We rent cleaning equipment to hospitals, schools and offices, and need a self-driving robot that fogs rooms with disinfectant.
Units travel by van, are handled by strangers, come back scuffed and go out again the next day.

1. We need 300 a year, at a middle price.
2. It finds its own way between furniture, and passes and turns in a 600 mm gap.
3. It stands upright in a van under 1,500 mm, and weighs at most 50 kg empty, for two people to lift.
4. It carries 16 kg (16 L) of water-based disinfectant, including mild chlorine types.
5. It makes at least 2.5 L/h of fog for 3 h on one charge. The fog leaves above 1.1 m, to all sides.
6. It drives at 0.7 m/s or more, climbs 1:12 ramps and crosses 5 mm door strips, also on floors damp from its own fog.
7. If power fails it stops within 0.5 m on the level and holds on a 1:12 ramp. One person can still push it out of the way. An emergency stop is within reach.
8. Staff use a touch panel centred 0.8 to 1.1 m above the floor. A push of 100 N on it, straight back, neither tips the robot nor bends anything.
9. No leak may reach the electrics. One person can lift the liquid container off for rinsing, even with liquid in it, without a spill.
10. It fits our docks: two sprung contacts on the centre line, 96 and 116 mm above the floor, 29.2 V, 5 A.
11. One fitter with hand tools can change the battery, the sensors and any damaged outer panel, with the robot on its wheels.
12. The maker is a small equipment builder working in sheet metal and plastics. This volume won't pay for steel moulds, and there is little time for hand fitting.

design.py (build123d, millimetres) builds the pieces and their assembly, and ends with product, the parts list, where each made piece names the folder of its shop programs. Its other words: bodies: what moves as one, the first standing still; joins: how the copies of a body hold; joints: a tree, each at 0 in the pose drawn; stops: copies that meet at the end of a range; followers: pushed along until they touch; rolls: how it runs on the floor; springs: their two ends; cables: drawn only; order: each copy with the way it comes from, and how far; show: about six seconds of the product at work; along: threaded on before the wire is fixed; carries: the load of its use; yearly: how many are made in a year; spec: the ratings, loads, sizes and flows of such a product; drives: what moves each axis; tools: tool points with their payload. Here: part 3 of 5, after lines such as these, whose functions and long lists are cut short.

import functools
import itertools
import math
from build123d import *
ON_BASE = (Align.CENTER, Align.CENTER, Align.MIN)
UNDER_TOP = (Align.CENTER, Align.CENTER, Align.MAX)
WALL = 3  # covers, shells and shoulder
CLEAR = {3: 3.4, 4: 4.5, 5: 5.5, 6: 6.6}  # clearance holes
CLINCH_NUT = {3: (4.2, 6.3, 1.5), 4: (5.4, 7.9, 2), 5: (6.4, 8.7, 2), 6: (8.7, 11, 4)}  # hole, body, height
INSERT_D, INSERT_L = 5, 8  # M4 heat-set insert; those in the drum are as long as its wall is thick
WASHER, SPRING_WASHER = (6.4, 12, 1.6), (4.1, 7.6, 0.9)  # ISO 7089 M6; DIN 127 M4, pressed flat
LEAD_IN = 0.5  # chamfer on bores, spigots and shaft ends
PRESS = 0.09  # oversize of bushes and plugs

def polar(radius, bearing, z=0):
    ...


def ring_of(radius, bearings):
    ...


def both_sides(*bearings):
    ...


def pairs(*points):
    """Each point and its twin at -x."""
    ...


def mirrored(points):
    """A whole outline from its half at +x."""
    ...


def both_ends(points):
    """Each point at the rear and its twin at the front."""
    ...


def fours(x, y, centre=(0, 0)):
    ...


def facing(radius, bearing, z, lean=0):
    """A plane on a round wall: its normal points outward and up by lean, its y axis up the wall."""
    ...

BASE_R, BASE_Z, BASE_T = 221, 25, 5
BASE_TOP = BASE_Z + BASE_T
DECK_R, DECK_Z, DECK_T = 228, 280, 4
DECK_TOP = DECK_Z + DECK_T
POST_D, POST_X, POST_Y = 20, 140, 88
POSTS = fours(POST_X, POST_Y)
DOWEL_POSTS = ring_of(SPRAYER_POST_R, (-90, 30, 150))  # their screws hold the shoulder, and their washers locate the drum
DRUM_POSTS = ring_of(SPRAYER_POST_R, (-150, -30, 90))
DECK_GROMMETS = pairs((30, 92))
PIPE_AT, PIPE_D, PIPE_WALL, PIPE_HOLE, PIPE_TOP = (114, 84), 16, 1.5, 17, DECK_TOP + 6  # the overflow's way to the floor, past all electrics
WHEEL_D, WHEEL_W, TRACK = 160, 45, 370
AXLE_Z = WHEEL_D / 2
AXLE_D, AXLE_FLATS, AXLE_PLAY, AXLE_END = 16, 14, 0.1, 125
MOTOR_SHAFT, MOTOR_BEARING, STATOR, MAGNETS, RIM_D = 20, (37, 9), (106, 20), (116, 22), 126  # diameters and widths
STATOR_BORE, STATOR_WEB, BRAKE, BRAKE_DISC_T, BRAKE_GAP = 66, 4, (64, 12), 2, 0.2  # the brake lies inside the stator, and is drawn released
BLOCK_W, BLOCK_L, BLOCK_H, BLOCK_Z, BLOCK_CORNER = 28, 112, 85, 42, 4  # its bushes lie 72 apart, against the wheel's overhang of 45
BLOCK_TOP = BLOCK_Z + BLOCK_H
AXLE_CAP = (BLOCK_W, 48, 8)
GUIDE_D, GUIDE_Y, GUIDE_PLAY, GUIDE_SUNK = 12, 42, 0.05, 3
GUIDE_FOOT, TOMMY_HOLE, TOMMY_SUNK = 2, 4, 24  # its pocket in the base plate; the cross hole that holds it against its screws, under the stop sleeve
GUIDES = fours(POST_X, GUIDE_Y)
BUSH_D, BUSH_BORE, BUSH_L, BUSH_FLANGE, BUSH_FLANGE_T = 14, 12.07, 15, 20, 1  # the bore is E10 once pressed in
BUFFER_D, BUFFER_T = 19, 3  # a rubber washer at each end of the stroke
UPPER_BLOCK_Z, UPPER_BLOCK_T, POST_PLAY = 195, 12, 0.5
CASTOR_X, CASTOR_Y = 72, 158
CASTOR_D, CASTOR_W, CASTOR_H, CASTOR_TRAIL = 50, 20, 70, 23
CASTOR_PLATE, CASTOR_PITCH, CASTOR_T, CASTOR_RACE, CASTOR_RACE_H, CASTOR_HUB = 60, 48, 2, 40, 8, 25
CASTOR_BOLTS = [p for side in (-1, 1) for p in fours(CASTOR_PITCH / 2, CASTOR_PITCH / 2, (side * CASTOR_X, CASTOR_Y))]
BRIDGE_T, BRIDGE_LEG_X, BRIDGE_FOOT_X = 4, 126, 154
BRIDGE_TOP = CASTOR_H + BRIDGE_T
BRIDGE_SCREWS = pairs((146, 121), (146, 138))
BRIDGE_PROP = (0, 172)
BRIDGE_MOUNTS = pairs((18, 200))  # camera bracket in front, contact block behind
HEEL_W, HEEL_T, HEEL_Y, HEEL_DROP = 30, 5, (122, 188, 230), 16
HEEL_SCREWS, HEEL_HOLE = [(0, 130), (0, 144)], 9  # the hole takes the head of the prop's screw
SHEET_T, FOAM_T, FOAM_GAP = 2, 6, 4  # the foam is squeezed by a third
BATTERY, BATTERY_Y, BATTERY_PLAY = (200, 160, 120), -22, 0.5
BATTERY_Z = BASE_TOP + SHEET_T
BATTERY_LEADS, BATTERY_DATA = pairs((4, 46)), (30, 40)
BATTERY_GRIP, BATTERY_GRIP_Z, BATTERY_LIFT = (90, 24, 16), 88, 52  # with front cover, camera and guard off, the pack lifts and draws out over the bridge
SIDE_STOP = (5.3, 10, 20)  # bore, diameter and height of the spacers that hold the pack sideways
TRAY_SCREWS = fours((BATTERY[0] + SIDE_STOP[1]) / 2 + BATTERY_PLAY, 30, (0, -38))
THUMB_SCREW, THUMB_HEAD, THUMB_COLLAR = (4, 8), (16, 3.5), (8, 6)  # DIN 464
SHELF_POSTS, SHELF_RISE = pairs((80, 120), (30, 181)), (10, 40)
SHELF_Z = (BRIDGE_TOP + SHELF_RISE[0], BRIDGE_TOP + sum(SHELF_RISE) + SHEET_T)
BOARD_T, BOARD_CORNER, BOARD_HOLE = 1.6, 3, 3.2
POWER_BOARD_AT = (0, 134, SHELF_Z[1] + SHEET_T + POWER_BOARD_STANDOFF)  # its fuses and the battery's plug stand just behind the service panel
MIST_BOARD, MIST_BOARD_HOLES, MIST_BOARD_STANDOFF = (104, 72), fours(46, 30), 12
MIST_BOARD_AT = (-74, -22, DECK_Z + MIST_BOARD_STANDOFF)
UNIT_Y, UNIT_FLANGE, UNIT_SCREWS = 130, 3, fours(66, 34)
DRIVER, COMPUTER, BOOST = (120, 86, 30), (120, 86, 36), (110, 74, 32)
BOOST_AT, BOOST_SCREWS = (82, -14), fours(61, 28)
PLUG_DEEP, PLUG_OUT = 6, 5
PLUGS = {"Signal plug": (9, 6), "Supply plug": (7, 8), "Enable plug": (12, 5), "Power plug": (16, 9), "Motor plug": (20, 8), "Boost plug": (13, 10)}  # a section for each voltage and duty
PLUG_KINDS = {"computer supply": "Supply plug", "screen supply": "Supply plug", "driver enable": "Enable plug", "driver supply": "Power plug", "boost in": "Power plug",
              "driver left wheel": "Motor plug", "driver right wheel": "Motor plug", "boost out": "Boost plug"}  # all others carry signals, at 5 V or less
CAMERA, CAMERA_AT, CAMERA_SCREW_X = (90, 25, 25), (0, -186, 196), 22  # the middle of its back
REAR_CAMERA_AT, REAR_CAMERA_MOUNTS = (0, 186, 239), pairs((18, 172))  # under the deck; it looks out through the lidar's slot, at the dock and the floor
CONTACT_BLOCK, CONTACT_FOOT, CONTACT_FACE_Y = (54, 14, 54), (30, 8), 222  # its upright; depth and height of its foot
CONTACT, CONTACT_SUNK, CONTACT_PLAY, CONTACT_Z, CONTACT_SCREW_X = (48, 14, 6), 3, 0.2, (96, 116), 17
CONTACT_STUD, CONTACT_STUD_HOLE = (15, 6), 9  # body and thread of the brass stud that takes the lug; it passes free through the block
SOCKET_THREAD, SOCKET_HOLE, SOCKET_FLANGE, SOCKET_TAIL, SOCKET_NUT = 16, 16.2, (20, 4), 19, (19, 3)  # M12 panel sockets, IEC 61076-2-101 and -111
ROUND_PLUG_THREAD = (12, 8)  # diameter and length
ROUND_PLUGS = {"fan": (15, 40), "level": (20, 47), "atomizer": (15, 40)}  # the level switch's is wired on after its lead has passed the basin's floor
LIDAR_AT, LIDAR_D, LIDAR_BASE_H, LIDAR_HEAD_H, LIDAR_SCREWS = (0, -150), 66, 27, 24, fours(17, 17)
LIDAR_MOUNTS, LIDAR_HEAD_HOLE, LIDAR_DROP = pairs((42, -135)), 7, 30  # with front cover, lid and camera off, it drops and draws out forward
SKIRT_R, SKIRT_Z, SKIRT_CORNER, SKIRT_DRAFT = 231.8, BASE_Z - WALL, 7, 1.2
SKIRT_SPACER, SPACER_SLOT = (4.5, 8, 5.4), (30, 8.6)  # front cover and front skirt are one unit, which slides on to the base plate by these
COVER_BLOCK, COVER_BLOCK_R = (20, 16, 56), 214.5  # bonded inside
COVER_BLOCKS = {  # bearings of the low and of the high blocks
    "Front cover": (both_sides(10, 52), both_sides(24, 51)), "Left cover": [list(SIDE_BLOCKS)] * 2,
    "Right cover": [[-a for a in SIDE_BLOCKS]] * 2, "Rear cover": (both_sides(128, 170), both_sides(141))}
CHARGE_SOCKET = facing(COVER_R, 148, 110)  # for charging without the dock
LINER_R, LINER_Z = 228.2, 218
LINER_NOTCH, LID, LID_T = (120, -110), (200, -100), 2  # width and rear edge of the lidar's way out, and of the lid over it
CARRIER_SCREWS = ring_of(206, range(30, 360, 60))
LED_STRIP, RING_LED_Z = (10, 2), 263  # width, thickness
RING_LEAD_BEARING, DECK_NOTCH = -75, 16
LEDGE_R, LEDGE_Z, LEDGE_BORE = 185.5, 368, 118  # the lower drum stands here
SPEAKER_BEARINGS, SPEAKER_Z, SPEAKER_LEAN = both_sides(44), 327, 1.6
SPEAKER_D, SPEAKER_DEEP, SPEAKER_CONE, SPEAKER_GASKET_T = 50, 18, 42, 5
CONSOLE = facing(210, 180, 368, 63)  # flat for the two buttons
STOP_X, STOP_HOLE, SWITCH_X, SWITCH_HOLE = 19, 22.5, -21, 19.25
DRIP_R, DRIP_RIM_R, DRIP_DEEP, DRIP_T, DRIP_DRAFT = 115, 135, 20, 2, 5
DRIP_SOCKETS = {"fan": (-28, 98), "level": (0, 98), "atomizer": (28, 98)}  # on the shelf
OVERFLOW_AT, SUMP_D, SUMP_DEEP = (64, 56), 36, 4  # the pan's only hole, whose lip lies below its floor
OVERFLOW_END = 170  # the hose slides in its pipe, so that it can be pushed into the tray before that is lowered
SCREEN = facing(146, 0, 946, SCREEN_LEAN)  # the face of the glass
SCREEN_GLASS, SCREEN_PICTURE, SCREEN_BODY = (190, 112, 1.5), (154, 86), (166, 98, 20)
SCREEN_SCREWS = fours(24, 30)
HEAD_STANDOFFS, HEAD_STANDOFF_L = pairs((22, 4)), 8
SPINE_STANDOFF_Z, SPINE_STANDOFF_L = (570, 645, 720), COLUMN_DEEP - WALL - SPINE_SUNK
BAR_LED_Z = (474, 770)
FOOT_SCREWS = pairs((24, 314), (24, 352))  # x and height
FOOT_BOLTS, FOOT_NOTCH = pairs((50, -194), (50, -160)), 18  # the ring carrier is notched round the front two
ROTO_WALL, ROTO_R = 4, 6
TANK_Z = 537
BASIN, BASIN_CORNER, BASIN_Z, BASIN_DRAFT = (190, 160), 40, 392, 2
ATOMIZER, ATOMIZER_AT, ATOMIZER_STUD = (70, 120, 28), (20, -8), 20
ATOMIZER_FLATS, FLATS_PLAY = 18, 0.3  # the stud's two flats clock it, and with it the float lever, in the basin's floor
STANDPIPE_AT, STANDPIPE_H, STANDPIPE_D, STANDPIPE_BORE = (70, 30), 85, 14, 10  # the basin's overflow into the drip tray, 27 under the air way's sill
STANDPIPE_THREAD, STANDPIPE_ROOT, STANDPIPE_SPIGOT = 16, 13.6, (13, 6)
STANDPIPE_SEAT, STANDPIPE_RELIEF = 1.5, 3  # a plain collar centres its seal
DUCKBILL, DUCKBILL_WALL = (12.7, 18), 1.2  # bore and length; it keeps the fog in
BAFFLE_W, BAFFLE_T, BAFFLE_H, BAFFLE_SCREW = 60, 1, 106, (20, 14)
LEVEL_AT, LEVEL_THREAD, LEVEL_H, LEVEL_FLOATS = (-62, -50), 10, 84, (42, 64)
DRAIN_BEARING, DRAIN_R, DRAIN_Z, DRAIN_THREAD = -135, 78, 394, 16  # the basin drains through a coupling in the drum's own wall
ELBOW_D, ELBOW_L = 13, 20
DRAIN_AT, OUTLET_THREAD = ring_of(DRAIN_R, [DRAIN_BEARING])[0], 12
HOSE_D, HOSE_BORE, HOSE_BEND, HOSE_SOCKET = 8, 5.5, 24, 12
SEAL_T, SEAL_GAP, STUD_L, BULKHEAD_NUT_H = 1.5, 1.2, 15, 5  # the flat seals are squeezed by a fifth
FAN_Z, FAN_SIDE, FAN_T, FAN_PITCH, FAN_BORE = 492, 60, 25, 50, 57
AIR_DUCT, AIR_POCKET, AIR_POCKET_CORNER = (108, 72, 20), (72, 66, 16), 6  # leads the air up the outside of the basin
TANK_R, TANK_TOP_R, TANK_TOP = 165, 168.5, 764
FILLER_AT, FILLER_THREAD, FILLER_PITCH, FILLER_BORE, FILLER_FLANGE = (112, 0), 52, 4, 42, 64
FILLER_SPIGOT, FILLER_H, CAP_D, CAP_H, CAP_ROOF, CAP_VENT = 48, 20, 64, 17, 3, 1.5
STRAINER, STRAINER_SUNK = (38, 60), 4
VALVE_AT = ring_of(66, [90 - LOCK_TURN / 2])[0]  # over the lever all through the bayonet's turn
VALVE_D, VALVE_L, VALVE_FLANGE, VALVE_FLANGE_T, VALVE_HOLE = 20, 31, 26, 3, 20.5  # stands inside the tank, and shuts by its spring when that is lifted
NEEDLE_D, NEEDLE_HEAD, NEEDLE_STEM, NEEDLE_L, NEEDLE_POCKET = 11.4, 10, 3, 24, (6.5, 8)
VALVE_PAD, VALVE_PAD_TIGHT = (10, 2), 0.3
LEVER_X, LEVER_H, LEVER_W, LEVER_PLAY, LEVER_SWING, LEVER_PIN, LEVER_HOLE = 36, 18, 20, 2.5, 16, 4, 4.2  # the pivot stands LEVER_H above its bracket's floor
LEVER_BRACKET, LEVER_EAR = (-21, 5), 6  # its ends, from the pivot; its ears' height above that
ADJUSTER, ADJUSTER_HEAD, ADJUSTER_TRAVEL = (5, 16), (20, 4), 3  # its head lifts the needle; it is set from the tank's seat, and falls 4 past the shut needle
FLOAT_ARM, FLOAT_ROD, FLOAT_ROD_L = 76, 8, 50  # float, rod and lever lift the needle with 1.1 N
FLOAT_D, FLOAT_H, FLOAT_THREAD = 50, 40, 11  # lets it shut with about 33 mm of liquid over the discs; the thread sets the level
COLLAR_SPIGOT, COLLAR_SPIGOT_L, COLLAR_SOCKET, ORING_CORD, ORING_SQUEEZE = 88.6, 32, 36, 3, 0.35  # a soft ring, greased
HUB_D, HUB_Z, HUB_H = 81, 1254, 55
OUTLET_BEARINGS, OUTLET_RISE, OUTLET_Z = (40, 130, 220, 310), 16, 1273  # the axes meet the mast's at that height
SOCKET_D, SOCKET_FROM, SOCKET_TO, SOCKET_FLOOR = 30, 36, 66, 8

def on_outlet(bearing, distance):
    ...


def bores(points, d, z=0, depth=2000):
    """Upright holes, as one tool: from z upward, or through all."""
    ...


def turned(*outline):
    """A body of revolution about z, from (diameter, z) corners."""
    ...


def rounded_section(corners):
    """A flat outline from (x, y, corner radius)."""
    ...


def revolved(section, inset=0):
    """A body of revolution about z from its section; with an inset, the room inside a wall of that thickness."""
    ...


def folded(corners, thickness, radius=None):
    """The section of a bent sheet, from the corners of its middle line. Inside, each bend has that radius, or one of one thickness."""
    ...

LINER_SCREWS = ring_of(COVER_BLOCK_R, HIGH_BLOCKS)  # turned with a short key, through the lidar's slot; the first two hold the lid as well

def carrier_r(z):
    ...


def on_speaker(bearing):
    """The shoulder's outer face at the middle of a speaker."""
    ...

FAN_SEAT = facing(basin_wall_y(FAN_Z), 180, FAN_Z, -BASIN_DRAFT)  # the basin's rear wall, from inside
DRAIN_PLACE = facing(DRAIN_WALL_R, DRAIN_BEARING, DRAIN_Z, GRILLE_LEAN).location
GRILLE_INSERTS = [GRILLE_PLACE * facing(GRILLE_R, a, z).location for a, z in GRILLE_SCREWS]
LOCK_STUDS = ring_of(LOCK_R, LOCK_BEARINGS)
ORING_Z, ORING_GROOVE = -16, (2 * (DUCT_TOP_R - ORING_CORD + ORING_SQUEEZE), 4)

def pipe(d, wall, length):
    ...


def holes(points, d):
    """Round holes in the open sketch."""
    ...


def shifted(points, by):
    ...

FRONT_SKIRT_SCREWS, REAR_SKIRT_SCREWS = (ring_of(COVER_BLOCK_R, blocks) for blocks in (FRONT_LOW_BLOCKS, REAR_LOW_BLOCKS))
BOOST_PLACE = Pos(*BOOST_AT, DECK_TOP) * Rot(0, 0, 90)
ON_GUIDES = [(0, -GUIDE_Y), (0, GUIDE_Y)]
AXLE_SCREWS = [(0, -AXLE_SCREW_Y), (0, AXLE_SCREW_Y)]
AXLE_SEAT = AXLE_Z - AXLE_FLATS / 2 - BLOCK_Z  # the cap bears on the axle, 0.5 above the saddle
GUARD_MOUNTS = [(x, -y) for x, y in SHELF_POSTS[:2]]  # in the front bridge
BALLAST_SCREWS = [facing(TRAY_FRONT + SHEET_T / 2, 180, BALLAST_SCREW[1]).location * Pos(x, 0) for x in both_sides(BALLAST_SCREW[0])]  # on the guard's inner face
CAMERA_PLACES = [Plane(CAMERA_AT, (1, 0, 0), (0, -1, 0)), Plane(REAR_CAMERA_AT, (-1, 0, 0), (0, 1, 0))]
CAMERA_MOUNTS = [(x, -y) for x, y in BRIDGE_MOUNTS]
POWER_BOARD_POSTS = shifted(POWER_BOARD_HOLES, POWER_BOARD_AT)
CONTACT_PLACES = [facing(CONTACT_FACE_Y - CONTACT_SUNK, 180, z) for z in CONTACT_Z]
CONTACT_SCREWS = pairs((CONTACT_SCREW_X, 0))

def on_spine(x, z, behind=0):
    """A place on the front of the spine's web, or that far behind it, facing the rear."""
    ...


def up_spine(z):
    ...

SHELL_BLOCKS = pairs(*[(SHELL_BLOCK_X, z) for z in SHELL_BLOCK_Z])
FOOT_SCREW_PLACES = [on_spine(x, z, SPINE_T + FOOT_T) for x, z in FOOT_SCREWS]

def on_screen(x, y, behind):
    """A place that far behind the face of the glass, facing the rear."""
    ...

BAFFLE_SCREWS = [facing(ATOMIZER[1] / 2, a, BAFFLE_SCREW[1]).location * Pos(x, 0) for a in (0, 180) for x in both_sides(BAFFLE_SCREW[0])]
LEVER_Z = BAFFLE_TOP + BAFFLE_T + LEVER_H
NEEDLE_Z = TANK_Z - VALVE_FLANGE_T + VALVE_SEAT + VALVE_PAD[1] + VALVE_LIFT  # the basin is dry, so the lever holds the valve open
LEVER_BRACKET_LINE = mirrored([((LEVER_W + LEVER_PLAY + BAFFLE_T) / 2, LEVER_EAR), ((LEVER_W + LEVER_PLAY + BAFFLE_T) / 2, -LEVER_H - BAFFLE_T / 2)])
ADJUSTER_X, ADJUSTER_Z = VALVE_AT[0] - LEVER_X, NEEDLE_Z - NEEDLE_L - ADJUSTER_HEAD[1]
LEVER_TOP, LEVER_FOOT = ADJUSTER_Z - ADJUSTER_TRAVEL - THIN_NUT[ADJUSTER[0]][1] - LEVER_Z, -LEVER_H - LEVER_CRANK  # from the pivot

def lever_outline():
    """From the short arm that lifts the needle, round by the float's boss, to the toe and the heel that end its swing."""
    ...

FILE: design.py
def make_float_lever():
    with BuildPart() as part:
        with BuildSketch():
            add(lever_outline())
            holes([(0, 0)], LEVER_HOLE)
        extrude(amount=LEVER_W / 2, both=True)
        for x, d in ((-FLOAT_ARM, FLOAT_ROD), (ADJUSTER_X, ADJUSTER[0])):
            with Locations((x, 0)):
                Cylinder(d / 2, 3 * LEVER_H, rotation=(90, 0, 0), mode=Mode.SUBTRACT)
    return part.part


def make_standpipe():
    (spigot, spigot_l), flange, root = STANDPIPE_SPIGOT, STANDPIPE_THREAD + 8, STANDPIPE_ROOT
    seat, relief, end = -STANDPIPE_SEAT, -STANDPIPE_SEAT - STANDPIPE_RELIEF, -STUD_L - spigot_l
    return turned((STANDPIPE_BORE, STANDPIPE_H), (STANDPIPE_D, STANDPIPE_H), (STANDPIPE_D, 4), (flange, 4), (flange, 0),
                  (STANDPIPE_THREAD, 0), (STANDPIPE_THREAD, seat), (root, seat), (root, relief), (STANDPIPE_THREAD, relief), (STANDPIPE_THREAD, -STUD_L),
                  (spigot, -STUD_L), (spigot, end + LEAD_IN), (spigot - 2 * LEAD_IN, end), (STANDPIPE_BORE, end))


def make_lever_bracket():
    with BuildPart() as part:
        extrude(Plane.YZ.offset(LEVER_BRACKET[0]) * folded(LEVER_BRACKET_LINE, BAFFLE_T), LEVER_BRACKET[1] - LEVER_BRACKET[0], dir=(1, 0, 0))
        Cylinder(LEVER_HOLE / 2, 2 * LEVER_W, rotation=(90, 0, 0), mode=Mode.SUBTRACT)
    return part.part


# ======== Bought: drive wheels, castors and bushes

AXLE_SHOULDER = POST_X + BLOCK_W / 2 - TRACK / 2  # along the axle, from the middle of the wheel
BEARING_AT = MAGNETS[1] / 2 + 0.5


def make_hub_motor_stator():
    end, core, web = AXLE_END - TRACK / 2, STATOR[1] / 2, STATOR_WEB - STATOR[1] / 2
    with BuildPart() as part:
        add(turned((0, BEARING_AT + MOTOR_BEARING[1]), (MOTOR_SHAFT, BEARING_AT + MOTOR_BEARING[1]), (MOTOR_SHAFT, web), (STATOR_BORE, web), (STATOR_BORE, core),
                   (STATOR[0], core), (STATOR[0], -core), (MOTOR_SHAFT, -core), (MOTOR_SHAFT, AXLE_SHOULDER), (AXLE_D, AXLE_SHOULDER),
                   (AXLE_D, end + LEAD_IN), (AXLE_D - 2 * LEAD_IN, end), (8, end), (8, -core), (0, -core)))
        with PolarLocations(STATOR[0] / 2 - 6, 27):
            Box(16, 3.5, STATOR[1], mode=Mode.SUBTRACT)
        with Locations(*[(x, 0, AXLE_SHOULDER) for x in both_sides(AXLE_FLATS / 2 + 2)]):
            Box(4, AXLE_D, 40, align=UNDER_TOP, mode=Mode.SUBTRACT)
    return part.part


BRAKE_FROM = STATOR_WEB - STATOR[1] / 2


def make_hub_motor_brake():  # coil, springs and armature
    return turned((MOTOR_SHAFT, BRAKE_FROM), (BRAKE[0], BRAKE_FROM), (BRAKE[0], BRAKE_FROM + BRAKE[1]), (MOTOR_SHAFT, BRAKE_FROM + BRAKE[1]))


def make_hub_motor_brake_disc():
    face, bore, hub = BRAKE_FROM + BRAKE[1] + BRAKE_GAP, MOTOR_BEARING[0] + 1, 46
    return turned((bore, face), (BRAKE[0], face), (BRAKE[0], face + BRAKE_DISC_T), (hub, face + BRAKE_DISC_T), (hub, BEARING_AT), (bore, BEARING_AT))


def make_hub_motor_shell():
    side, room, seat = WHEEL_W / 2, MAGNETS[1] / 2 + 3, BEARING_AT + MOTOR_BEARING[1]
    inside = [(MOTOR_BEARING[0] - 4, seat + 0.5), (MOTOR_BEARING[0] - 4, seat), (MOTOR_BEARING[0], seat), (MOTOR_BEARING[0], BEARING_AT),
              (46, BEARING_AT), (54, room + 2), (MAGNETS[0], room)]
    return turned((0, side), (60, side), (RIM_D, side - 3), (RIM_D, 3 - side), (60, -side), (MOTOR_SHAFT + 0.4, -side), (MOTOR_SHAFT + 0.4, -seat - 0.5),
                  *[(d, -z) for d, z in inside], *inside[::-1], (0, seat + 0.5))


def make_hub_motor_magnets():
    return pipe(MAGNETS[0], (MAGNETS[0] - STATOR[0]) / 2 - 0.5, MAGNETS[1])


def make_hub_motor_bearing():  # 6904
    with BuildPart() as part:
        add(pipe(MOTOR_BEARING[0], (MOTOR_BEARING[0] - MOTOR_SHAFT - 0.06) / 2, MOTOR_BEARING[1]))
        with Locations((0, 0, -0.1), (0, 0, MOTOR_BEARING[1] - 0.4)):
            add(pipe(MOTOR_BEARING[0] - 4, 4.5, 0.5), mode=Mode.SUBTRACT)
    return part.part


def make_tyre():
    side, tread = WHEEL_W / 2, WHEEL_D / 2
    grooves = [(tread - deep, z + across, 0) for z in both_sides(7) for deep, across in ((0, -1), (2, -1), (2, 1), (0, 1))]
    return revolved(rounded_section([(RIM_D / 2, 3 - side, 0), (RIM_D / 2 + 2, -side, 0), (tread, -side, 8), *grooves, (tread, side, 8),
                                     (RIM_D / 2 + 2, side, 0), (RIM_D / 2, side - 3, 0)]))


CASTOR_CROWN = -CASTOR_T - CASTOR_RACE_H
CASTOR_AXLE = Plane((-CASTOR_TRAIL, 0, CASTOR_D / 2 - CASTOR_H), (1, 0, 0), (0, 1, 0))


def make_castor_plate():
    with BuildPart() as part:
        with BuildSketch():
            RectangleRounded(CASTOR_PLATE, CASTOR_PLATE, 5)
            holes(fours(CASTOR_PITCH / 2, CASTOR_PITCH / 2), 6.2)
        extrude(amount=-CASTOR_T)
        pin = CASTOR_CROWN - CASTOR_T - 0.2
        add(turned((0, -CASTOR_T), (29, -CASTOR_T), (37, -5.6), (8, -5.6), (8, pin), (11.6, pin), (7, pin - 1.8), (0, pin - 1.8)))
    return part.part


def make_castor_fork():
    with BuildPart() as part:
        with BuildSketch(Plane.YZ):
            add(folded(mirrored([((CASTOR_HUB + CASTOR_T) / 2, -CASTOR_H), ((CASTOR_HUB + CASTOR_T) / 2, CASTOR_CROWN - CASTOR_T / 2)]), CASTOR_T))
        extrude(amount=CASTOR_D, both=True)
        with BuildSketch(Plane.XZ):
            with Locations((CASTOR_AXLE.origin.X, CASTOR_AXLE.origin.Z)):
                Circle(8)
            with Locations((0, CASTOR_CROWN - CASTOR_RACE_H / 2)):
                Rectangle(CASTOR_RACE, CASTOR_RACE_H)
            make_hull()
        extrude(amount=CASTOR_D, both=True, mode=Mode.INTERSECT)
        add(turned((0, CASTOR_CROWN), (CASTOR_RACE, CASTOR_CROWN), (37, CASTOR_CROWN + 4), (0, CASTOR_CROWN + 4)))
        Cylinder(4.1, 40, mode=Mode.SUBTRACT)
        with Locations(CASTOR_AXLE):
            Cylinder(3, CASTOR_HUB + 12)
        with BuildSketch(*[CASTOR_AXLE.offset(d) for d in both_sides(CASTOR_HUB / 2 + CASTOR_T + 2)]):
            RegularPolygon(4.8, 6, major_radius=False)
        extrude(amount=2, both=True)
    return part.part


def make_castor_wheel():
    half = [(CASTOR_HUB / 2 - 0.2, 3.1, 0), (CASTOR_HUB / 2 - 0.2, 7.4, 0), (4, 7.4, 0), (4, 17, 0), (CASTOR_W / 2, 17, 0), (CASTOR_W / 2, CASTOR_D / 2, 3.2)]
    with BuildPart() as part:
        with Locations(CASTOR_AXLE):
            add(revolved(rounded_section([(r, z, k) for z, r, k in half] + [(r, -z, k) for z, r, k in half[::-1]])))
    return part.part


def make_bush():
    end, d = BUSH_FLANGE_T - BUSH_L, BUSH_D + PRESS
    return turned((BUSH_BORE, BUSH_FLANGE_T), (BUSH_FLANGE, BUSH_FLANGE_T), (BUSH_FLANGE, 0), (d, 0), (d, end + 0.8), (BUSH_D - 0.6, end), (BUSH_BORE, end))


def make_buffer():
    return pipe(BUFFER_D, (BUFFER_D - GUIDE_D) / 2, BUFFER_T)



def keyed(size):
    """The section of a plug, with two corners cut off so that it goes in one way only."""
    with BuildSketch() as section:
        Rectangle(*size)
        chamfer(section.vertices().group_by(Axis.Y)[-1], size[1] / 4)
    return section.sketch


def plug_kind(name):
    return PLUG_KINDS.get(name, "Signal plug")


@functools.cache
def make_plug(kind):
    size = PLUGS[kind]
    with BuildPart() as part:
        extrude(keyed((size[0] + PRESS, size[1] + PRESS)), -PLUG_DEEP)
        with BuildSketch():
            RectangleRounded(size[0] + 2, size[1] + 2, 1)
        extrude(amount=PLUG_OUT)
    return part.part


def sockets(places):
    with BuildPart() as tool:
        for name, at in places.items():
            with BuildSketch(at):
                add(keyed(PLUGS[plug_kind(name)]))
            extrude(amount=-PLUG_DEEP)
    return tool.part


def on_side(size, bearing, along, z):
    return facing(size[0] / 2 if bearing % 180 else size[1] / 2, bearing, z).location * Pos(along, 0)


DRIVER_SOCKETS = {"driver left wheel": on_side(DRIVER, 90, -22, 18), "driver right wheel": on_side(DRIVER, -90, 22, 18), "driver supply": on_side(DRIVER, -90, -18, 18),
                  "driver bus": on_side(DRIVER, 90, 18, 18), "driver enable": on_side(DRIVER, 0, -50, 18)}
COMPUTER_FRONT = ("right speaker", "mist board", "lidar", "rear camera", "screen", "left speaker", "battery")

COMPUTER_SOCKETS = {"computer supply": on_side(COMPUTER, 90, -22, 18), "computer bus": on_side(COMPUTER, 90, 18, 18),
                    "computer camera": on_side(COMPUTER, -90, 22, 18), "computer power board": on_side(COMPUTER, -90, -18, 18),
                    **{f"computer {name}": on_side(COMPUTER, 0, 15 * k - 42, 18) for k, name in enumerate(COMPUTER_FRONT)}}
BOOST_SOCKETS = {"boost in": on_side(BOOST, 180, 24, 25), "boost out": on_side(BOOST, 180, -6, 25)}
LIDAR_SOCKET = facing(LIDAR_D / 2 + 5, 180, -LIDAR_BASE_H / 2).location
CAMERA_SOCKET = Rot(0, 180, 0)
SCREEN_SOCKETS = {f"screen {name}": Pos(x, -SCREEN_BODY[1] / 2, -13) * Rot(90, 0, 0) for name, x in zip(("data", "supply"), both_sides(50))}


def boxed_unit(size, screws, ribs):
    """A case with a screw flange at each end and cooling ribs on its lid."""
    with BuildPart() as part:
        with BuildSketch():
            RectangleRounded(2 * screws[-1][0] + 12, size[1], 3)
            holes(screws, CLEAR[4])
        extrude(amount=UNIT_FLANGE)
        Box(*size, align=ON_BASE)
        with Locations(*[(0, y, size[2]) for y in ribs]):
            Box(size[0] - 20, 3, 3, align=UNDER_TOP, mode=Mode.SUBTRACT)
    return part.part


def make_motor_driver():
    with BuildPart() as part:
        add(boxed_unit(DRIVER, UNIT_SCREWS, range(-36, 37, 6)))
        add(sockets(DRIVER_SOCKETS), mode=Mode.SUBTRACT)
    return part.part


def make_computer():
    with BuildPart() as part:
        add(boxed_unit(COMPUTER, UNIT_SCREWS, range(-36, 37, 6)))
        add(sockets(COMPUTER_SOCKETS), mode=Mode.SUBTRACT)
        for x, port in ((-44, (11.9, 8.5)), (-22, (12.5, 5.1)), (-2, (12.5, 5.1))):  # RJ45 and two USB A, behind the service panel
            with Locations(on_side(COMPUTER, 180, x, 22)):
                Box(*port, 12, align=UNDER_TOP, mode=Mode.SUBTRACT)
    return part.part


def make_boost_converter():
    with BuildPart() as part:
        add(boxed_unit(BOOST, BOOST_SCREWS, range(-30, 25, 6)))
        add(sockets(BOOST_SOCKETS), mode=Mode.SUBTRACT)
    return part.part


def make_battery():
    with BuildPart() as part:
        Box(*BATTERY, align=ON_BASE)
        fillet(part.edges(), 4)
        with BuildSketch(*[Plane(on_side(BATTERY, bearing, 0, BATTERY_GRIP_Z)) for bearing in (-90, 0, 90)]):
            RectangleRounded(*BATTERY_GRIP[:2], 6)
        extrude(amount=-BATTERY_GRIP[2], mode=Mode.SUBTRACT)
        add(bores(shifted([*BATTERY_LEADS, BATTERY_DATA], (0, -BATTERY_Y)), 7, BATTERY[2], 3))
    return part.part


def make_depth_camera():
    with BuildPart() as part:
        with BuildSketch():
            SlotOverall(CAMERA[0], CAMERA[2])
        extrude(amount=CAMERA[1])
        add([bores([(x, 0) for x in (-25, -5, 12, 30)], 9, CAMERA[1] - 1, 1), bores(pairs((CAMERA_SCREW_X, 0)), 3, 0, 6)], mode=Mode.SUBTRACT)
        add(sockets({"camera": CAMERA_SOCKET}), mode=Mode.SUBTRACT)
    return part.part


LIDAR_SPINDLE = 12


def make_lidar_base():
    with BuildPart() as part:
        Cylinder(LIDAR_D / 2, LIDAR_BASE_H, align=UNDER_TOP)
        with Locations(LIDAR_SOCKET):
            Box(24, 16, 12, align=UNDER_TOP)
        add([bores(LIDAR_SCREWS, 3, -6, 6), bores([(0, 0)], LIDAR_SPINDLE + 0.1, -LIDAR_BASE_H, 16), sockets({"lidar": LIDAR_SOCKET})], mode=Mode.SUBTRACT)
    return part.part


def make_lidar_head():
    top, bottom = -LIDAR_BASE_H - 1, -LIDAR_BASE_H - LIDAR_HEAD_H
    with BuildPart() as part:
        add(turned((0, top + 16), (LIDAR_SPINDLE, top + 16), (LIDAR_SPINDLE, top), (LIDAR_D - 4, top), (LIDAR_D - 6, bottom + 3), (LIDAR_D - 12, bottom), (0, bottom)))
        with Locations(*[facing(LIDAR_D / 2 - 8, 0, top - 9).location * Pos(x, 0) for x in both_sides(9)]):
            Cylinder(5, 10, align=ON_BASE, mode=Mode.SUBTRACT)  # emitter and receiver
    return part.part


def make_screen():
    with BuildPart() as part:
        with BuildSketch():
            RectangleRounded(*SCREEN_GLASS[:2], 6)
        extrude(amount=-SCREEN_GLASS[2])
        with BuildSketch():
            RectangleRounded(*SCREEN_BODY[:2], 4)
        extrude(amount=-SCREEN_BODY[2])
        Box(*SCREEN_PICTURE, SCREEN_GLASS[2], align=UNDER_TOP, mode=Mode.SUBTRACT)
        add([bores(SCREEN_SCREWS, 3, -SCREEN_BODY[2], 6), sockets(SCREEN_SOCKETS)], mode=Mode.SUBTRACT)
    return part.part


def make_screen_panel():
    with BuildPart() as part:
        Box(*SCREEN_PICTURE, SCREEN_GLASS[2], align=UNDER_TOP)
    return part.part


def make_ring_leds():
    low, high = RING_LED_Z, RING_LED_Z + LED_STRIP[0]
    with BuildPart() as part:
        with BuildSketch(Plane((0, 0, 0), polar(1, RING_LEAD_BEARING - 1), polar(1, RING_LEAD_BEARING - 91))):
            Polygon((carrier_r(low), low), (carrier_r(low) + LED_STRIP[1], low), (carrier_r(high) + LED_STRIP[1], high), (carrier_r(high), high), align=None)
        revolve(axis=Axis.Z, revolution_arc=359)
    return part.part


def make_bar_leds():
    with BuildPart() as part:
        Box(LED_STRIP[0], up_spine(BAR_LED_Z[1]) - up_spine(BAR_LED_Z[0]), LED_STRIP[1], align=(Align.CENTER, Align.MIN, Align.MIN))
    return part.part


def make_speaker():
    return turned((0, -4), (12, -6), (SPEAKER_CONE, 0), (SPEAKER_D, 0), (SPEAKER_D, -3), (SPEAKER_CONE + 2, -3), (26, -10), (26, -SPEAKER_DEEP), (0, -SPEAKER_DEEP))


STOP_THREAD, STOP_BARREL_L, STOP_DEEP, STOP_TRAVEL = 22, 13, 47, 5
SWITCH_THREAD, SWITCH_BARREL_L, SWITCH_DEEP, SWITCH_TRAVEL = 19, 16, 37, 2.5


def make_stop_body():
    return turned((0, -STOP_BARREL_L), (STOP_THREAD, -STOP_BARREL_L), (STOP_THREAD, 0), (29.5, 0), (29.5, 10), (27.5, 11), (18.3, 11), (18.3, 5), (0, 5))


def make_stop_head():
    return revolved(rounded_section([(0, 10.2, 0), (9, 10.2, 0), (9, 20, 0), (15, 20, 1.5), (15, 39, 9.5), (0, 39, 0)]))


def make_stop_nut():
    with BuildPart() as part:
        with BuildSketch():
            Circle(14.5)
            holes(ring_of(14.5, range(0, 360, 30)), 3)
            holes([(0, 0)], STOP_THREAD)
        extrude(amount=6)
    return part.part


def make_stop_contacts():
    with BuildPart() as part:
        with BuildSketch(Plane.XY.offset(-STOP_BARREL_L)):
            RectangleRounded(29.5, 29.5, 2)
        extrude(amount=-6)
        with Locations(*[(x, 0, -STOP_DEEP) for x in both_sides(5)]):
            Box(9.7, 38, STOP_DEEP - STOP_BARREL_L - 6, align=ON_BASE)
        add(bores(fours(5, 14), 6.5, -STOP_DEEP, 2), mode=Mode.SUBTRACT)  # screw terminals
    return part.part


def make_switch_body():
    with BuildPart() as part:
        add(turned((0, -30), (17, -30), (17, -SWITCH_BARREL_L), (SWITCH_THREAD, -SWITCH_BARREL_L), (SWITCH_THREAD, 0), (22, 0), (22, 1.2), (20.4, 2), (14.7, 2), (14.7, -3.1), (0, -3.1)))
        with Locations(*[(x, 0, -SWITCH_DEEP) for x in (-4.75, 0, 4.75)]):
            Box(0.5, 2.8, SWITCH_DEEP - 30, align=ON_BASE)
    return part.part


def make_switch_button():
    return turned((0, -0.5), (14.5, -0.5), (14.5, 2), (14, 2.3), (0, 2.3))


def make_grommet(sizes, panel):
    hole, bore, flange, lip = sizes
    return revolved(rounded_section([(bore / 2, 2, 0.4), (flange / 2, 2, 0.8), (flange / 2, 0, 0), (hole / 2, 0, 0), (hole / 2, -panel, 0),
                                     (lip / 2, -panel, 0), (lip / 2, -panel - 2, 0.8), (bore / 2, -panel - 2, 0.4)]))


def make_panel_socket():  # its contacts, its key and the seal under its flange are not drawn
    (flange, face), (thread, reach) = SOCKET_FLANGE, ROUND_PLUG_THREAD
    return turned((0, face - reach - 1), (thread, face - reach - 1), (thread, face), (flange, face), (flange, 0), (SOCKET_THREAD, 0), (SOCKET_THREAD, -STUD_L),
                  (8, -STUD_L), (8, -SOCKET_TAIL), (0, -SOCKET_TAIL))


def make_round_plug(name):
    (d, length), (thread, reach) = ROUND_PLUGS[name], ROUND_PLUG_THREAD
    return turned((0, -reach), (thread, -reach), (thread, 0), (d, 0), (d, length - 12), (8, length), (0, length))


TERMINAL_T, TERMINAL_L = 0.8, 18.3


def make_ring_terminal():
    with BuildPart() as part:
        with BuildSketch():
            Circle(4.25)
            Rectangle(9, 3.4, align=(Align.MIN, Align.CENTER))
            holes([(0, 0)], 4.3)
        extrude(amount=TERMINAL_T)
        with Locations((7.8, 0, 2.5)):
            Cylinder(2.45, TERMINAL_L - 7.8, rotation=(0, 90, 0), align=ON_BASE)
    return part.part


# ======== Bought: wet side

def make_atomizer():
    with BuildPart() as part:
        with BuildSketch():
            RectangleRounded(*ATOMIZER[:2], 5)
        extrude(amount=ATOMIZER[2])
        add(bores([(x, y) for x in both_sides(16) for y in (-36, 0, 36)], 20, ATOMIZER[2] - 3, 3), mode=Mode.SUBTRACT)  # six piezo discs
        with BuildSketch():
            Circle(ATOMIZER_STUD / 2)
            Rectangle(ATOMIZER_FLATS, 2 * ATOMIZER_STUD, mode=Mode.INTERSECT)
        extrude(amount=-STUD_L)
        with Locations(*BAFFLE_SCREWS):
            Cylinder(1.5, 7, align=UNDER_TOP, mode=Mode.SUBTRACT)
    return part.part


def make_level_switch():
    floats = [(d, z + up) for z in LEVEL_FLOATS for d, up in ((8, -8), (19, -8), (19, 8), (8, 8))]
    return turned((0, -STUD_L), (LEVEL_THREAD, -STUD_L), (LEVEL_THREAD, 0), (LEVEL_THREAD + 8, 0), (LEVEL_THREAD + 8, 4), (8, 4), *floats, (8, LEVEL_H), (0, LEVEL_H))


def make_drain_fitting():
    return turned((HOSE_BORE, 2), (OUTLET_THREAD + 8, 2), (OUTLET_THREAD + 8, 0), (OUTLET_THREAD, 0), (OUTLET_THREAD, -STUD_L),
                  (HOSE_D, -STUD_L), (HOSE_D, HOSE_SOCKET - STUD_L), (HOSE_BORE, HOSE_SOCKET - STUD_L))


def make_drain_coupling():
    return turned((0, 1), (9, 1), (9, 6), (DRAIN_THREAD + 3, 6), (DRAIN_THREAD + 4, 5), (DRAIN_THREAD + 4, 0), (DRAIN_THREAD, 0), (DRAIN_THREAD, -STUD_L),
                  (HOSE_D, -STUD_L), (HOSE_D, HOSE_SOCKET - STUD_L), (HOSE_BORE, HOSE_SOCKET - STUD_L), (HOSE_BORE, 0), (0, 0))


def make_drain_elbow():
    """Its stem goes into the basin's outlet, and its arm points to the front."""
    with BuildPart() as part:
        Sphere(ELBOW_D / 2 - 0.1)
        Cylinder(ELBOW_D / 2, ELBOW_L, rotation=(90, 0, 0), align=ON_BASE)
        add(bores([(0, 0)], HOSE_D, 0, ELBOW_D / 2 + HOSE_SOCKET))
        add(bores([(0, 0)], HOSE_BORE, -HOSE_BORE / 2 - 0.5, 2 * ELBOW_L), mode=Mode.SUBTRACT)
        Cylinder(HOSE_BORE / 2 - 0.25, ELBOW_L, rotation=(90, 0, 0), align=ON_BASE, mode=Mode.SUBTRACT)
        with Locations((0, -ELBOW_L)):
            Cylinder(HOSE_D / 2, HOSE_SOCKET, rotation=(90, 0, 0), align=UNDER_TOP, mode=Mode.SUBTRACT)
    return part.part


def make_duckbill():  # the slit between its lips is drawn shut
    (bore, length), cuff = DUCKBILL, STANDPIPE_SPIGOT[1] + 1
    with BuildPart() as part:
        for wall, tip, mode in ((DUCKBILL_WALL, length, Mode.ADD), (0, length - 1, Mode.SUBTRACT)):
            Cylinder(bore / 2 + wall, cuff, align=UNDER_TOP, mode=mode)
            with BuildSketch(Plane.XY.offset(-cuff)):
                Circle(bore / 2 + wall)
            with BuildSketch(Plane.XY.offset(-tip)):
                Ellipse(bore / 2 + wall, 0.3 + wall / 2)
            loft(mode=mode)
    return part.part


def make_strainer():  # the mesh in its windows is not drawn
    (d, deep), lip = STRAINER, FILLER_BORE - 0.5
    with BuildPart() as part:
        add(turned((0, -deep), (d, -deep), (d, 0), (lip, 0), (lip, 2), (d - 3, 2), (d - 3, 1.5 - deep), (0, 1.5 - deep)))
        with Locations(*[Pos(0, 0, 4 - deep) * Rot(0, 0, a) for a in (0, 60, 120)]):
            Box(2 * d, 12, deep - FILLER_H - 6, align=ON_BASE, mode=Mode.SUBTRACT)
    return part.part


def make_seal(thread):
    return pipe(thread + 8, 4, SEAL_T)


def make_cap_seal():
    return pipe(FILLER_THREAD, (FILLER_THREAD - FILLER_BORE) / 2, SEAL_T)


SUMP_FLOOR = LEDGE_Z - DRIP_DEEP + DRIP_T - SUMP_DEEP
PORT_END = SEAL_GAP - STUD_L  # from the floor that a fitting stands in
ELBOW_Z = BASIN_Z + PORT_END - ELBOW_D / 2


def hose(*corners):
    with BuildPart() as part:
        with BuildLine() as way:
            FilletPolyline(*corners, radius=HOSE_BEND)
        with BuildSketch(Plane(way.line @ 0, z_dir=way.line % 0)):
            Circle(HOSE_D / 2)
            holes([(0, 0)], HOSE_BORE)
        sweep(path=way.line)
    return part.part


def make_drain_hose():
    mouth = DRAIN_PLACE * Pos(0, 0, HOSE_SOCKET - STUD_L)
    return hose(*[polar(DRAIN_R + ELBOW_L + along, DRAIN_BEARING, ELBOW_Z) for along in (-HOSE_SOCKET, 6)], (mouth * Pos(0, 0, -35)).position, mouth.position)


def make_overflow_hose():
    level = SUMP_FLOOR + PORT_END - HOSE_BEND
    return hose((*OVERFLOW_AT, SUMP_FLOOR + PORT_END + HOSE_SOCKET), (*OVERFLOW_AT, level), (*PIPE_AT, level), (*PIPE_AT, OVERFLOW_END))


FAN_HUB, FAN_SCREWS = 26, fours(FAN_PITCH / 2, FAN_PITCH / 2)


def make_blower_frame():
    with BuildPart() as part:
        with BuildSketch():
            RectangleRounded(FAN_SIDE, FAN_SIDE, 4)
            holes([(0, 0)], FAN_BORE)
            holes(FAN_SCREWS, 4.3)
        extrude(amount=FAN_T)
        with BuildSketch():
            Circle(FAN_HUB / 2)
            Rectangle(FAN_SIDE - 1, 3)
            Rectangle(3, FAN_SIDE - 1)
        extrude(amount=3)
        Cylinder(FAN_HUB / 2 - 2.05, FAN_T - 5, align=ON_BASE)  # potted stator
    return part.part


def make_blower_rotor():
    with BuildPart() as part:
        with Locations((0, 0, FAN_T / 2 + 1.5)):
            with PolarLocations(FAN_BORE / 2 - 10, 7):
                Box(15, 1.2, 21, rotation=(40, 0, 0))
        Cylinder(FAN_BORE / 2 - 1.5, FAN_T, align=ON_BASE, mode=Mode.INTERSECT)
        add(turned((0, FAN_T - 4.5), (FAN_HUB - 4, FAN_T - 4.5), (FAN_HUB - 4, 3.5), (FAN_HUB + 2, 3.5), (FAN_HUB + 2, FAN_T - 1), (0, FAN_T - 1)))
        Cylinder(FAN_HUB / 2 - 2, FAN_T - 4.5, align=ON_BASE, mode=Mode.SUBTRACT)
    return part.part


def make_float():
    with BuildPart() as part:
        Cylinder(FLOAT_D / 2, FLOAT_H, align=UNDER_TOP)
        fillet(part.edges().filter_by(GeomType.CIRCLE), 6)
        Cylinder(FLOAT_ROD / 2, FLOAT_THREAD + 3, align=UNDER_TOP, mode=Mode.SUBTRACT)
    return part.part


def make_adjusting_screw():
    return knurled_screw(*ADJUSTER, ADJUSTER_HEAD)


def make_float_rod():
    return turned(*shank(FLOAT_ROD, FLOAT_ROD_L), (0, 0))


PIN_GRIP, CLIP = LEVER_W + LEVER_PLAY + 2 * BAFFLE_T + 0.2, (3.2, 7, 0.6)  # the clip's groove, outside and thickness


def make_lever_pin():
    groove_end = -PIN_GRIP - CLIP[2] - 0.04
    return turned((0, 1), (7, 1), (7, 0), (LEVER_PIN, 0), (LEVER_PIN, -PIN_GRIP), (CLIP[0], -PIN_GRIP), (CLIP[0], groove_end), (LEVER_PIN, groove_end),
                  (LEVER_PIN, groove_end - 1), (LEVER_PIN - 2 * LEAD_IN, groove_end - 1.5), (0, groove_end - 1.5))


def make_lever_clip():
    with BuildPart() as part:
        add(make_sleeve(*CLIP))
        Box(CLIP[1], 0.85 * CLIP[0], 2, align=(Align.MIN, Align.CENTER, Align.CENTER), mode=Mode.SUBTRACT)
    return part.part


def make_valve_pad():
    return make_sleeve(NEEDLE_STEM - VALVE_PAD_TIGHT, *VALVE_PAD)


def make_o_ring():
    with BuildPart() as part:
        Torus((ORING_GROOVE[0] + ORING_CORD) / 2, ORING_CORD / 2)
    return part.part


# ======== Bought: fasteners

BUTTON_HEAD = {3: (5.7, 1.65, 2), 4: (7.6, 2.2, 2.5), 5: (9.5, 2.75, 3), 6: (10.5, 3.3, 4)}  # ISO 7380: diameter, height, key
CAP_HEAD = {6: (10, 6, 5)}  # ISO 4762
HEXAGON = {3: 5.5, 4: 7}  # standoffs, across flats


def screw(section, height, key):
    with BuildPart() as part:
        add(turned(*section))
        with BuildSketch(Plane.XY.offset(height)):
            RegularPolygon(key / 2, 6, major_radius=False)
        extrude(amount=-0.6 * height, mode=Mode.SUBTRACT)
    return part.part


def shank(m, length):
    return [(0, -length), (0.8 * m, -length), (m, 0.1 * m - length), (m, 0)]


@functools.cache
def make_button_screw(m, length):
    d, height, key = BUTTON_HEAD[m]
    return screw([*shank(m, length), (d, 0), (d, 0.15 * height), (0.85 * d, 0.55 * height), (0.5 * d, height), (0, height)], height, key)


@functools.cache
def make_cap_screw(m, length):
    d, height, key = CAP_HEAD[m]
    return screw([*shank(m, length), (d, 0), (d, height - 0.6), (d - 1.2, height), (0, height)], height, key)


@functools.cache
def make_drum_screw():
    """Its washer is captive."""
    with BuildPart() as part:
        add(make_cap_screw(*DRUM_SCREW))
        Cylinder(WASHER[1] / 2, WASHER[2], align=UNDER_TOP)
    return part.part


def knurled_screw(m, length, head, collar=(0, 0)):  # the knurl is not drawn
    (d, height), (neck, rise) = head, collar
    under = [(neck, 0), (neck, rise)] if rise else []
    return turned(*shank(m, length), *under, (d, rise), (d, rise + height - 0.3), (d - 0.6, rise + height), (0, rise + height))


@functools.cache
def make_thumb_screw():
    return knurled_screw(*THUMB_SCREW, THUMB_HEAD, THUMB_COLLAR)


@functools.cache
def make_tapping_screw():  # 3.5 x 9.5
    with BuildPart() as part:
        add(turned((0, -9.5), (0.7, -9.5), (3.5, -6.7), (3.5, 0), (6.6, 0), (6.6, 1.7), (4.5, 2.9), (0, 2.9)))
        with Locations(*[Pos(0, 0, 2.9) * Rot(0, 0, a) for a in (0, 90)]):
            Box(3.6, 0.8, 3, mode=Mode.SUBTRACT)
    return part.part


@functools.cache
def make_nut(m, flats, height):
    with BuildPart() as part:
        with BuildSketch():
            RegularPolygon(flats / 2, 6, major_radius=False)
            holes([(0, 0)], m)
        extrude(amount=height)
    return part.part


@functools.cache
def make_lock_nut():  # ISO 10511 M4
    with BuildPart() as part:
        add(make_nut(4, 7, 3.2))
        add(turned((4, 3.2), (6.6, 3.2), (5.6, 5), (4, 5)))
    return part.part


@functools.cache
def make_clinch_nut(m):
    hole, body, height = CLINCH_NUT[m]
    return turned((m, -0.9), (hole, -0.9), (hole, 0), (body, 0), (body, height), (m, height))


@functools.cache
def make_sleeve(bore, d, length):
    """Washers and clinch standoffs."""
    return pipe(d, (d - bore) / 2, length)


@functools.cache
def make_insert(length):
    return turned((4, 0), (INSERT_D, 0), (INSERT_D, -length), (4, -length))


@functools.cache
def make_hexagon_standoff(length, stud, m=4):
    """With a stud below, or tapped at both ends."""
    deep = 2 * m if stud else 10
    with BuildPart() as part:
        with BuildSketch():
            RegularPolygon(HEXAGON[m] / 2, 6, major_radius=False, rotation=30)
        extrude(amount=length)
        add(bores([(0, 0)], m, length - deep, deep), mode=Mode.SUBTRACT)
        add(bores([(0, 0)], m, -stud, stud or deep), mode=Mode.ADD if stud else Mode.SUBTRACT)
    return part.part


BUTTON_SCREWS = {  # thread and length; every machine screw is bought with a locking patch, which is not drawn
    "Frame screw": (6, 16), "Castor screw": (6, 12), "Bridge screw": (5, 10), "Heel screw": (5, 10), "Tray screw": (5, 30), "Ballast screw": (5, 12), "Foot screw": (6, 12), "Spine screw": (5, 14),
    "Prop screw": (4, 12), "Bracket screw": (4, 8), "Unit screw": (4, 8), "Shelf screw": (4, 8), "Carrier screw": (4, 8), "Contact screw": (4, 16),
    "Contact block screw": (4, 12), "Skirt screw": (4, 16), "Liner screw": (4, 10), "Lid screw": (4, 12), "Shell screw": (4, 10), "Back screw": (4, 10), "Blower screw": (4, 35),
    "Lug screw": (4, 8), "Grille screw": (4, 6), "Camera screw": (3, 6), "Board screw": (3, 6), "Lidar screw": (3, 6), "Screen screw": (3, 8), "Baffle screw": (3, 6),
    "Screen bracket screw": (4, 12)}
CAP_SCREWS = {"Guide screw": (6, 20), "Axle screw": (6, 20), "Dowel screw": (6, 16)}
DRUM_SCREW = (6, 20)


# ======== Where each copy stands. The robot's left side is +x.

FLIP, HALF_TURN = Rot(180, 0, 0), Rot(0, 0, 180)


def upright(points, z):
    return [Pos(x, y, z) for x, y in points]


def hanging(points, z):
    return [Pos(x, y, z) * FLIP for x, y in points]


def on_each(places, *local):
    return [place * at for place in places for at in local]


SIDES = ENDS = [Location(), HALF_TURN]  # left and right; rear and front
BLOCKS = on_each(SIDES, Pos(POST_X, 0, BLOCK_Z))
WHEELS = on_each(SIDES, Plane((TRACK / 2, 0, AXLE_Z), (0, 0, 1), (1, 0, 0)).location)
GUIDE_FEET = on_each(SIDES, *upright(shifted(ON_GUIDES, (POST_X, 0)), 0))
CASTOR_PLACES = on_each(upright(both_ends(pairs((CASTOR_X, CASTOR_Y))), CASTOR_H), Rot(0, 0, 90))
UNITS = [Pos(0, UNIT_Y, z + SHEET_T) for z in SHELF_Z]  # driver and computer
LIDAR_PLACE = Pos(*LIDAR_AT, DECK_Z - SHEET_T)
COVER_BLOCK_PLACES = [Plane(polar(COVER_BLOCK_R, a, z), polar(1, a), (0, 0, up)).location for cover, rows in COVER_BLOCKS.items()
                      for bearings, z, up in zip(rows, (BASE_Z + SKIRT_SPACER[2] if cover == "Front cover" else BASE_TOP, LINER_Z), (-1, 1)) for a in bearings]
SHELL_BLOCK_PLACES = [on_spine(x, z) * Rot(0, 0, 180 * (x > 0)) for x, z in SHELL_BLOCKS]
SPEAKERS = [on_speaker(a).offset(-WALL - SPEAKER_GASKET_T).location for a in SPEAKER_BEARINGS]
STOP_PLACE, SWITCH_PLACE = (CONSOLE.location * Pos(x, 0) for x in (STOP_X, SWITCH_X))
CAMERAS = [plane.location for plane in CAMERA_PLACES]  # front and rear
CONTACT_BACKS = [plane.location * Rot(0, 180, 0) for plane in CONTACT_PLACES]
BASIN_PORTS, TRAY_PORT = upright([ATOMIZER_AT, LEVEL_AT, DRAIN_AT, STANDPIPE_AT], BASIN_Z), Pos(*OVERFLOW_AT, SUMP_FLOOR)
TRAY_SOCKETS = upright(DRIP_SOCKETS.values(), LEDGE_Z + DRIP_T)
TRAY_PLUGS = on_each(TRAY_SOCKETS, Pos(0, 0, SOCKET_FLANGE[1]))
UNDER_BASIN, ABOVE_SEAL = Pos(0, 0, -ROTO_WALL) * FLIP, Pos(0, 0, SEAL_GAP)
DUCT_PLACE = FAN_SEAT.offset(ROTO_WALL).location
FAN_PLACE = DUCT_PLACE * Pos(0, 0, AIR_DUCT[2])
VALVE_PLACE, NEEDLE_PLACE = Pos(*VALVE_AT, TANK_Z - VALVE_FLANGE_T), Pos(*VALVE_AT, NEEDLE_Z)
VALVE_SPRING_PLACE = NEEDLE_PLACE * Pos(0, 0, NEEDLE_HEAD - NEEDLE_POCKET[1])
LEVER_PLACE = Plane((LEVER_X, 0, LEVER_Z), (1, 0, 0), (0, -1, 0)).location
PIN_PLACE = LEVER_PLACE * Pos(0, 0, (LEVER_W + LEVER_PLAY) / 2 + BAFFLE_T)
LEVER_END = Pos(LEVER_X - FLOAT_ARM, 0, LEVER_Z + LEVER_FOOT)
FLOAT_PLACE = LEVER_END * Pos(0, 0, 2 * FLOAT_THREAD - FLOAT_ROD_L)
CAP_PLACE = Pos(*FILLER_AT, TANK_TOP + FILLER_H + SEAL_GAP)
HUB_PLACE = Pos(0, 0, HUB_Z) * Rot(0, 0, OUTLET_BEARINGS[0])
PLUGGED_UNITS = {"Motor driver-1": (UNITS[0], DRIVER_SOCKETS), "Computer-1": (UNITS[1], COMPUTER_SOCKETS), "Boost converter-1": (BOOST_PLACE, BOOST_SOCKETS),
                 "Depth camera-1": (CAMERAS[0], {"front camera": CAMERA_SOCKET}), "Depth camera-2": (CAMERAS[1], {"rear camera": CAMERA_SOCKET}),
                 "Lidar base-1": (LIDAR_PLACE, {"lidar": LIDAR_SOCKET}), "Touchscreen-1": (SCREEN.location, SCREEN_SOCKETS)}
PLUG_PLACES = {name: place * at for place, places in PLUGGED_UNITS.values() for name, at in places.items()}
PLUG_NAMES = {kind: [name for name in PLUG_PLACES if plug_kind(name) == kind] for kind in PLUGS}


def lifted(places, by):
    return on_each(places, Pos(0, 0, by))


AT = {
    "Post": upright(POSTS, BASE_TOP),
    "Sprayer post": upright(DOWEL_POSTS + DRUM_POSTS, DECK_TOP),
    "Castor bridge": ENDS,
    "Bridge prop": upright(both_ends([BRIDGE_PROP]), BASE_TOP),
    "Castor": CASTOR_PLACES,
    "Guide": lifted(GUIDE_FEET, BASE_TOP - GUIDE_FOOT),
    "Wheel block": BLOCKS,
    "Bush": on_each(BLOCKS, *upright(ON_GUIDES, BLOCK_H), *hanging(ON_GUIDES, 0)),
    "Axle cap": lifted(BLOCKS, AXLE_SEAT + AXLE_FLATS),
    "Buffer": lifted(GUIDE_FEET, BASE_TOP) + lifted(GUIDE_FEET, BLOCK_TOP + BUSH_FLANGE_T),
    "Spring": lifted(GUIDE_FEET, BLOCK_TOP),
    "Stop sleeve": lifted(GUIDE_FEET, UPPER_BLOCK_Z),
    "Upper block": lifted(BLOCKS, UPPER_BLOCK_Z - BLOCK_Z),
    "Hub motor magnets": lifted(WHEELS, -MAGNETS[1] / 2),
    "Hub motor bearing": on_each(WHEELS, Pos(0, 0, BEARING_AT), Pos(0, 0, -BEARING_AT) * FLIP),
    "Side stop": upright(TRAY_SCREWS, BATTERY_Z),
    "Shelf": [Pos(0, 0, z) for z in SHELF_Z],
    "Short standoff": upright(SHELF_POSTS, BRIDGE_TOP),
    "Long standoff": upright(SHELF_POSTS, SHELF_Z[0] + SHEET_T),
    "Charging contact": [plane.location for plane in CONTACT_PLACES],
    "Contact stud": CONTACT_BACKS,
    "Ring terminal": lifted(CONTACT_BACKS, CONTACT_STUD[0]),
    "Spring washer": lifted(CONTACT_BACKS, CONTACT_STUD[0] + TERMINAL_T),
    "Lug screw": lifted(CONTACT_BACKS, CONTACT_STUD[0] + TERMINAL_T + SPRING_WASHER[2]),
    "Depth camera": CAMERAS,
    "Cover block": COVER_BLOCK_PLACES,
    "Skirt spacer": upright(FRONT_SKIRT_SCREWS, BASE_Z),
    "Shell block": SHELL_BLOCK_PLACES,
    "Insert": COVER_BLOCK_PLACES + SHELL_BLOCK_PLACES,
    "Grille insert": GRILLE_INSERTS,
    "Speaker": SPEAKERS,
    "Deck grommet": upright(DECK_GROMMETS, DECK_TOP),
    "Socket nut": [*on_each(TRAY_SOCKETS, Pos(0, 0, -DRIP_T) * FLIP), CHARGE_SOCKET.offset(-WALL - 0.2).location * FLIP * Rot(0, 0, 30)],
    "Float nut": [LEVER_END * FLIP, FLOAT_PLACE],
    "Drain fitting seal": [BASIN_PORTS[2], TRAY_PORT],
    "Drain fitting": on_each([BASIN_PORTS[2], TRAY_PORT], ABOVE_SEAL),
    "Drain fitting nut": [BASIN_PORTS[2] * UNDER_BASIN, TRAY_PORT * Pos(0, 0, -DRIP_T) * FLIP],
    "Tank stud": upright(LOCK_STUDS, TANK_Z),
    "Tank handle": SIDES,
    "Outlet socket": [on_outlet(a, SOCKET_FROM).location for a in OUTLET_BEARINGS],
    "Outlet tube": [on_outlet(a, SOCKET_FROM + SOCKET_FLOOR).location for a in OUTLET_BEARINGS],
    **{kind: [PLUG_PLACES[name] for name in names] for kind, names in PLUG_NAMES.items()},
    "Castor nut": on_each(ENDS, *upright(CASTOR_BOLTS, BRIDGE_TOP)),
    "Shelf nut": on_each(lifted(UNITS, -SHEET_T), *hanging(UNIT_SCREWS, 0)),
    "Spine nut": [on_spine(x, z) * FLIP for x, z in FOOT_SCREWS],
    "Board nut": hanging(POWER_BOARD_POSTS, SHELF_Z[1]),
    "Board standoff": upright(POWER_BOARD_POSTS, SHELF_Z[1] + SHEET_T),
    "Deck standoff": upright(shifted(MIST_BOARD_HOLES, MIST_BOARD_AT), DECK_Z),
    "Spine standoff": [on_spine(0, z) for z in SPINE_STANDOFF_Z],

    "Head standoff": [on_screen(x, y, SCREEN_BODY[2]) for x, y in HEAD_STANDOFFS],
    "Frame screw": hanging(POSTS + GUIDES, BASE_Z) + hanging(DOWEL_POSTS + DRUM_POSTS, DECK_Z) + upright(POSTS, DECK_TOP),
    "Guide screw": lifted(GUIDE_FEET, UPPER_BLOCK_Z + UPPER_BLOCK_T),
    "Axle screw": on_each(BLOCKS, *upright(AXLE_SCREWS, AXLE_SEAT + AXLE_FLATS + AXLE_CAP[2])),
    "Castor screw": on_each(ENDS, *hanging(CASTOR_BOLTS, CASTOR_H - CASTOR_T)),
    "Bridge screw": upright(both_ends(BRIDGE_SCREWS), BASE_TOP + BRIDGE_T),
    "Prop screw": hanging(both_ends([BRIDGE_PROP]), BASE_Z) + upright(both_ends([BRIDGE_PROP]), BRIDGE_TOP),
    "Heel screw": hanging(HEEL_SCREWS, BASE_Z - HEEL_T),
    "Tray screw": upright(TRAY_SCREWS, BATTERY_Z + SIDE_STOP[2]),
    "Ballast screw": BALLAST_SCREWS,
    "Thumb screw": upright(GUARD_MOUNTS + CAMERA_MOUNTS, BRIDGE_TOP + SHEET_T),
    "Bracket screw": hanging(REAR_CAMERA_MOUNTS, DECK_Z - SHEET_T) + hanging(LIDAR_MOUNTS, DECK_Z - SHEET_T),
    "Camera screw": on_each(CAMERAS, *hanging(pairs((CAMERA_SCREW_X, 0)), -SHEET_T)),
    "Board screw": upright(POWER_BOARD_POSTS, POWER_BOARD_AT[2] + BOARD_T) + upright(shifted(MIST_BOARD_HOLES, MIST_BOARD_AT), MIST_BOARD_AT[2] + BOARD_T),
    "Unit screw": on_each(UNITS, *upright(UNIT_SCREWS, UNIT_FLANGE)) + on_each([BOOST_PLACE], *upright(BOOST_SCREWS, UNIT_FLANGE)),
    "Shelf screw": upright(SHELF_POSTS, SHELF_Z[1] + SHEET_T),
    "Contact screw": on_each(CONTACT_BACKS, *upright(CONTACT_SCREWS, CONTACT_BLOCK[1] - CONTACT_SUNK)),
    "Contact block screw": upright(BRIDGE_MOUNTS, BRIDGE_TOP + CONTACT_FOOT[1]),
    "Skirt screw": hanging(FRONT_SKIRT_SCREWS + REAR_SKIRT_SCREWS, SKIRT_Z),
    "Lid screw": upright(LINER_SCREWS[:2], LINER_Z + WALL + LID_T),
    "Liner screw": upright(LINER_SCREWS[2:], LINER_Z + WALL),
    "Lidar screw": upright(shifted(LIDAR_SCREWS, LIDAR_AT), DECK_Z),
    "Carrier screw": hanging(CARRIER_SCREWS, DECK_Z - WALL),
    "Foot screw": hanging(FOOT_BOLTS, DECK_Z),
    "Spine screw": FOOT_SCREW_PLACES,
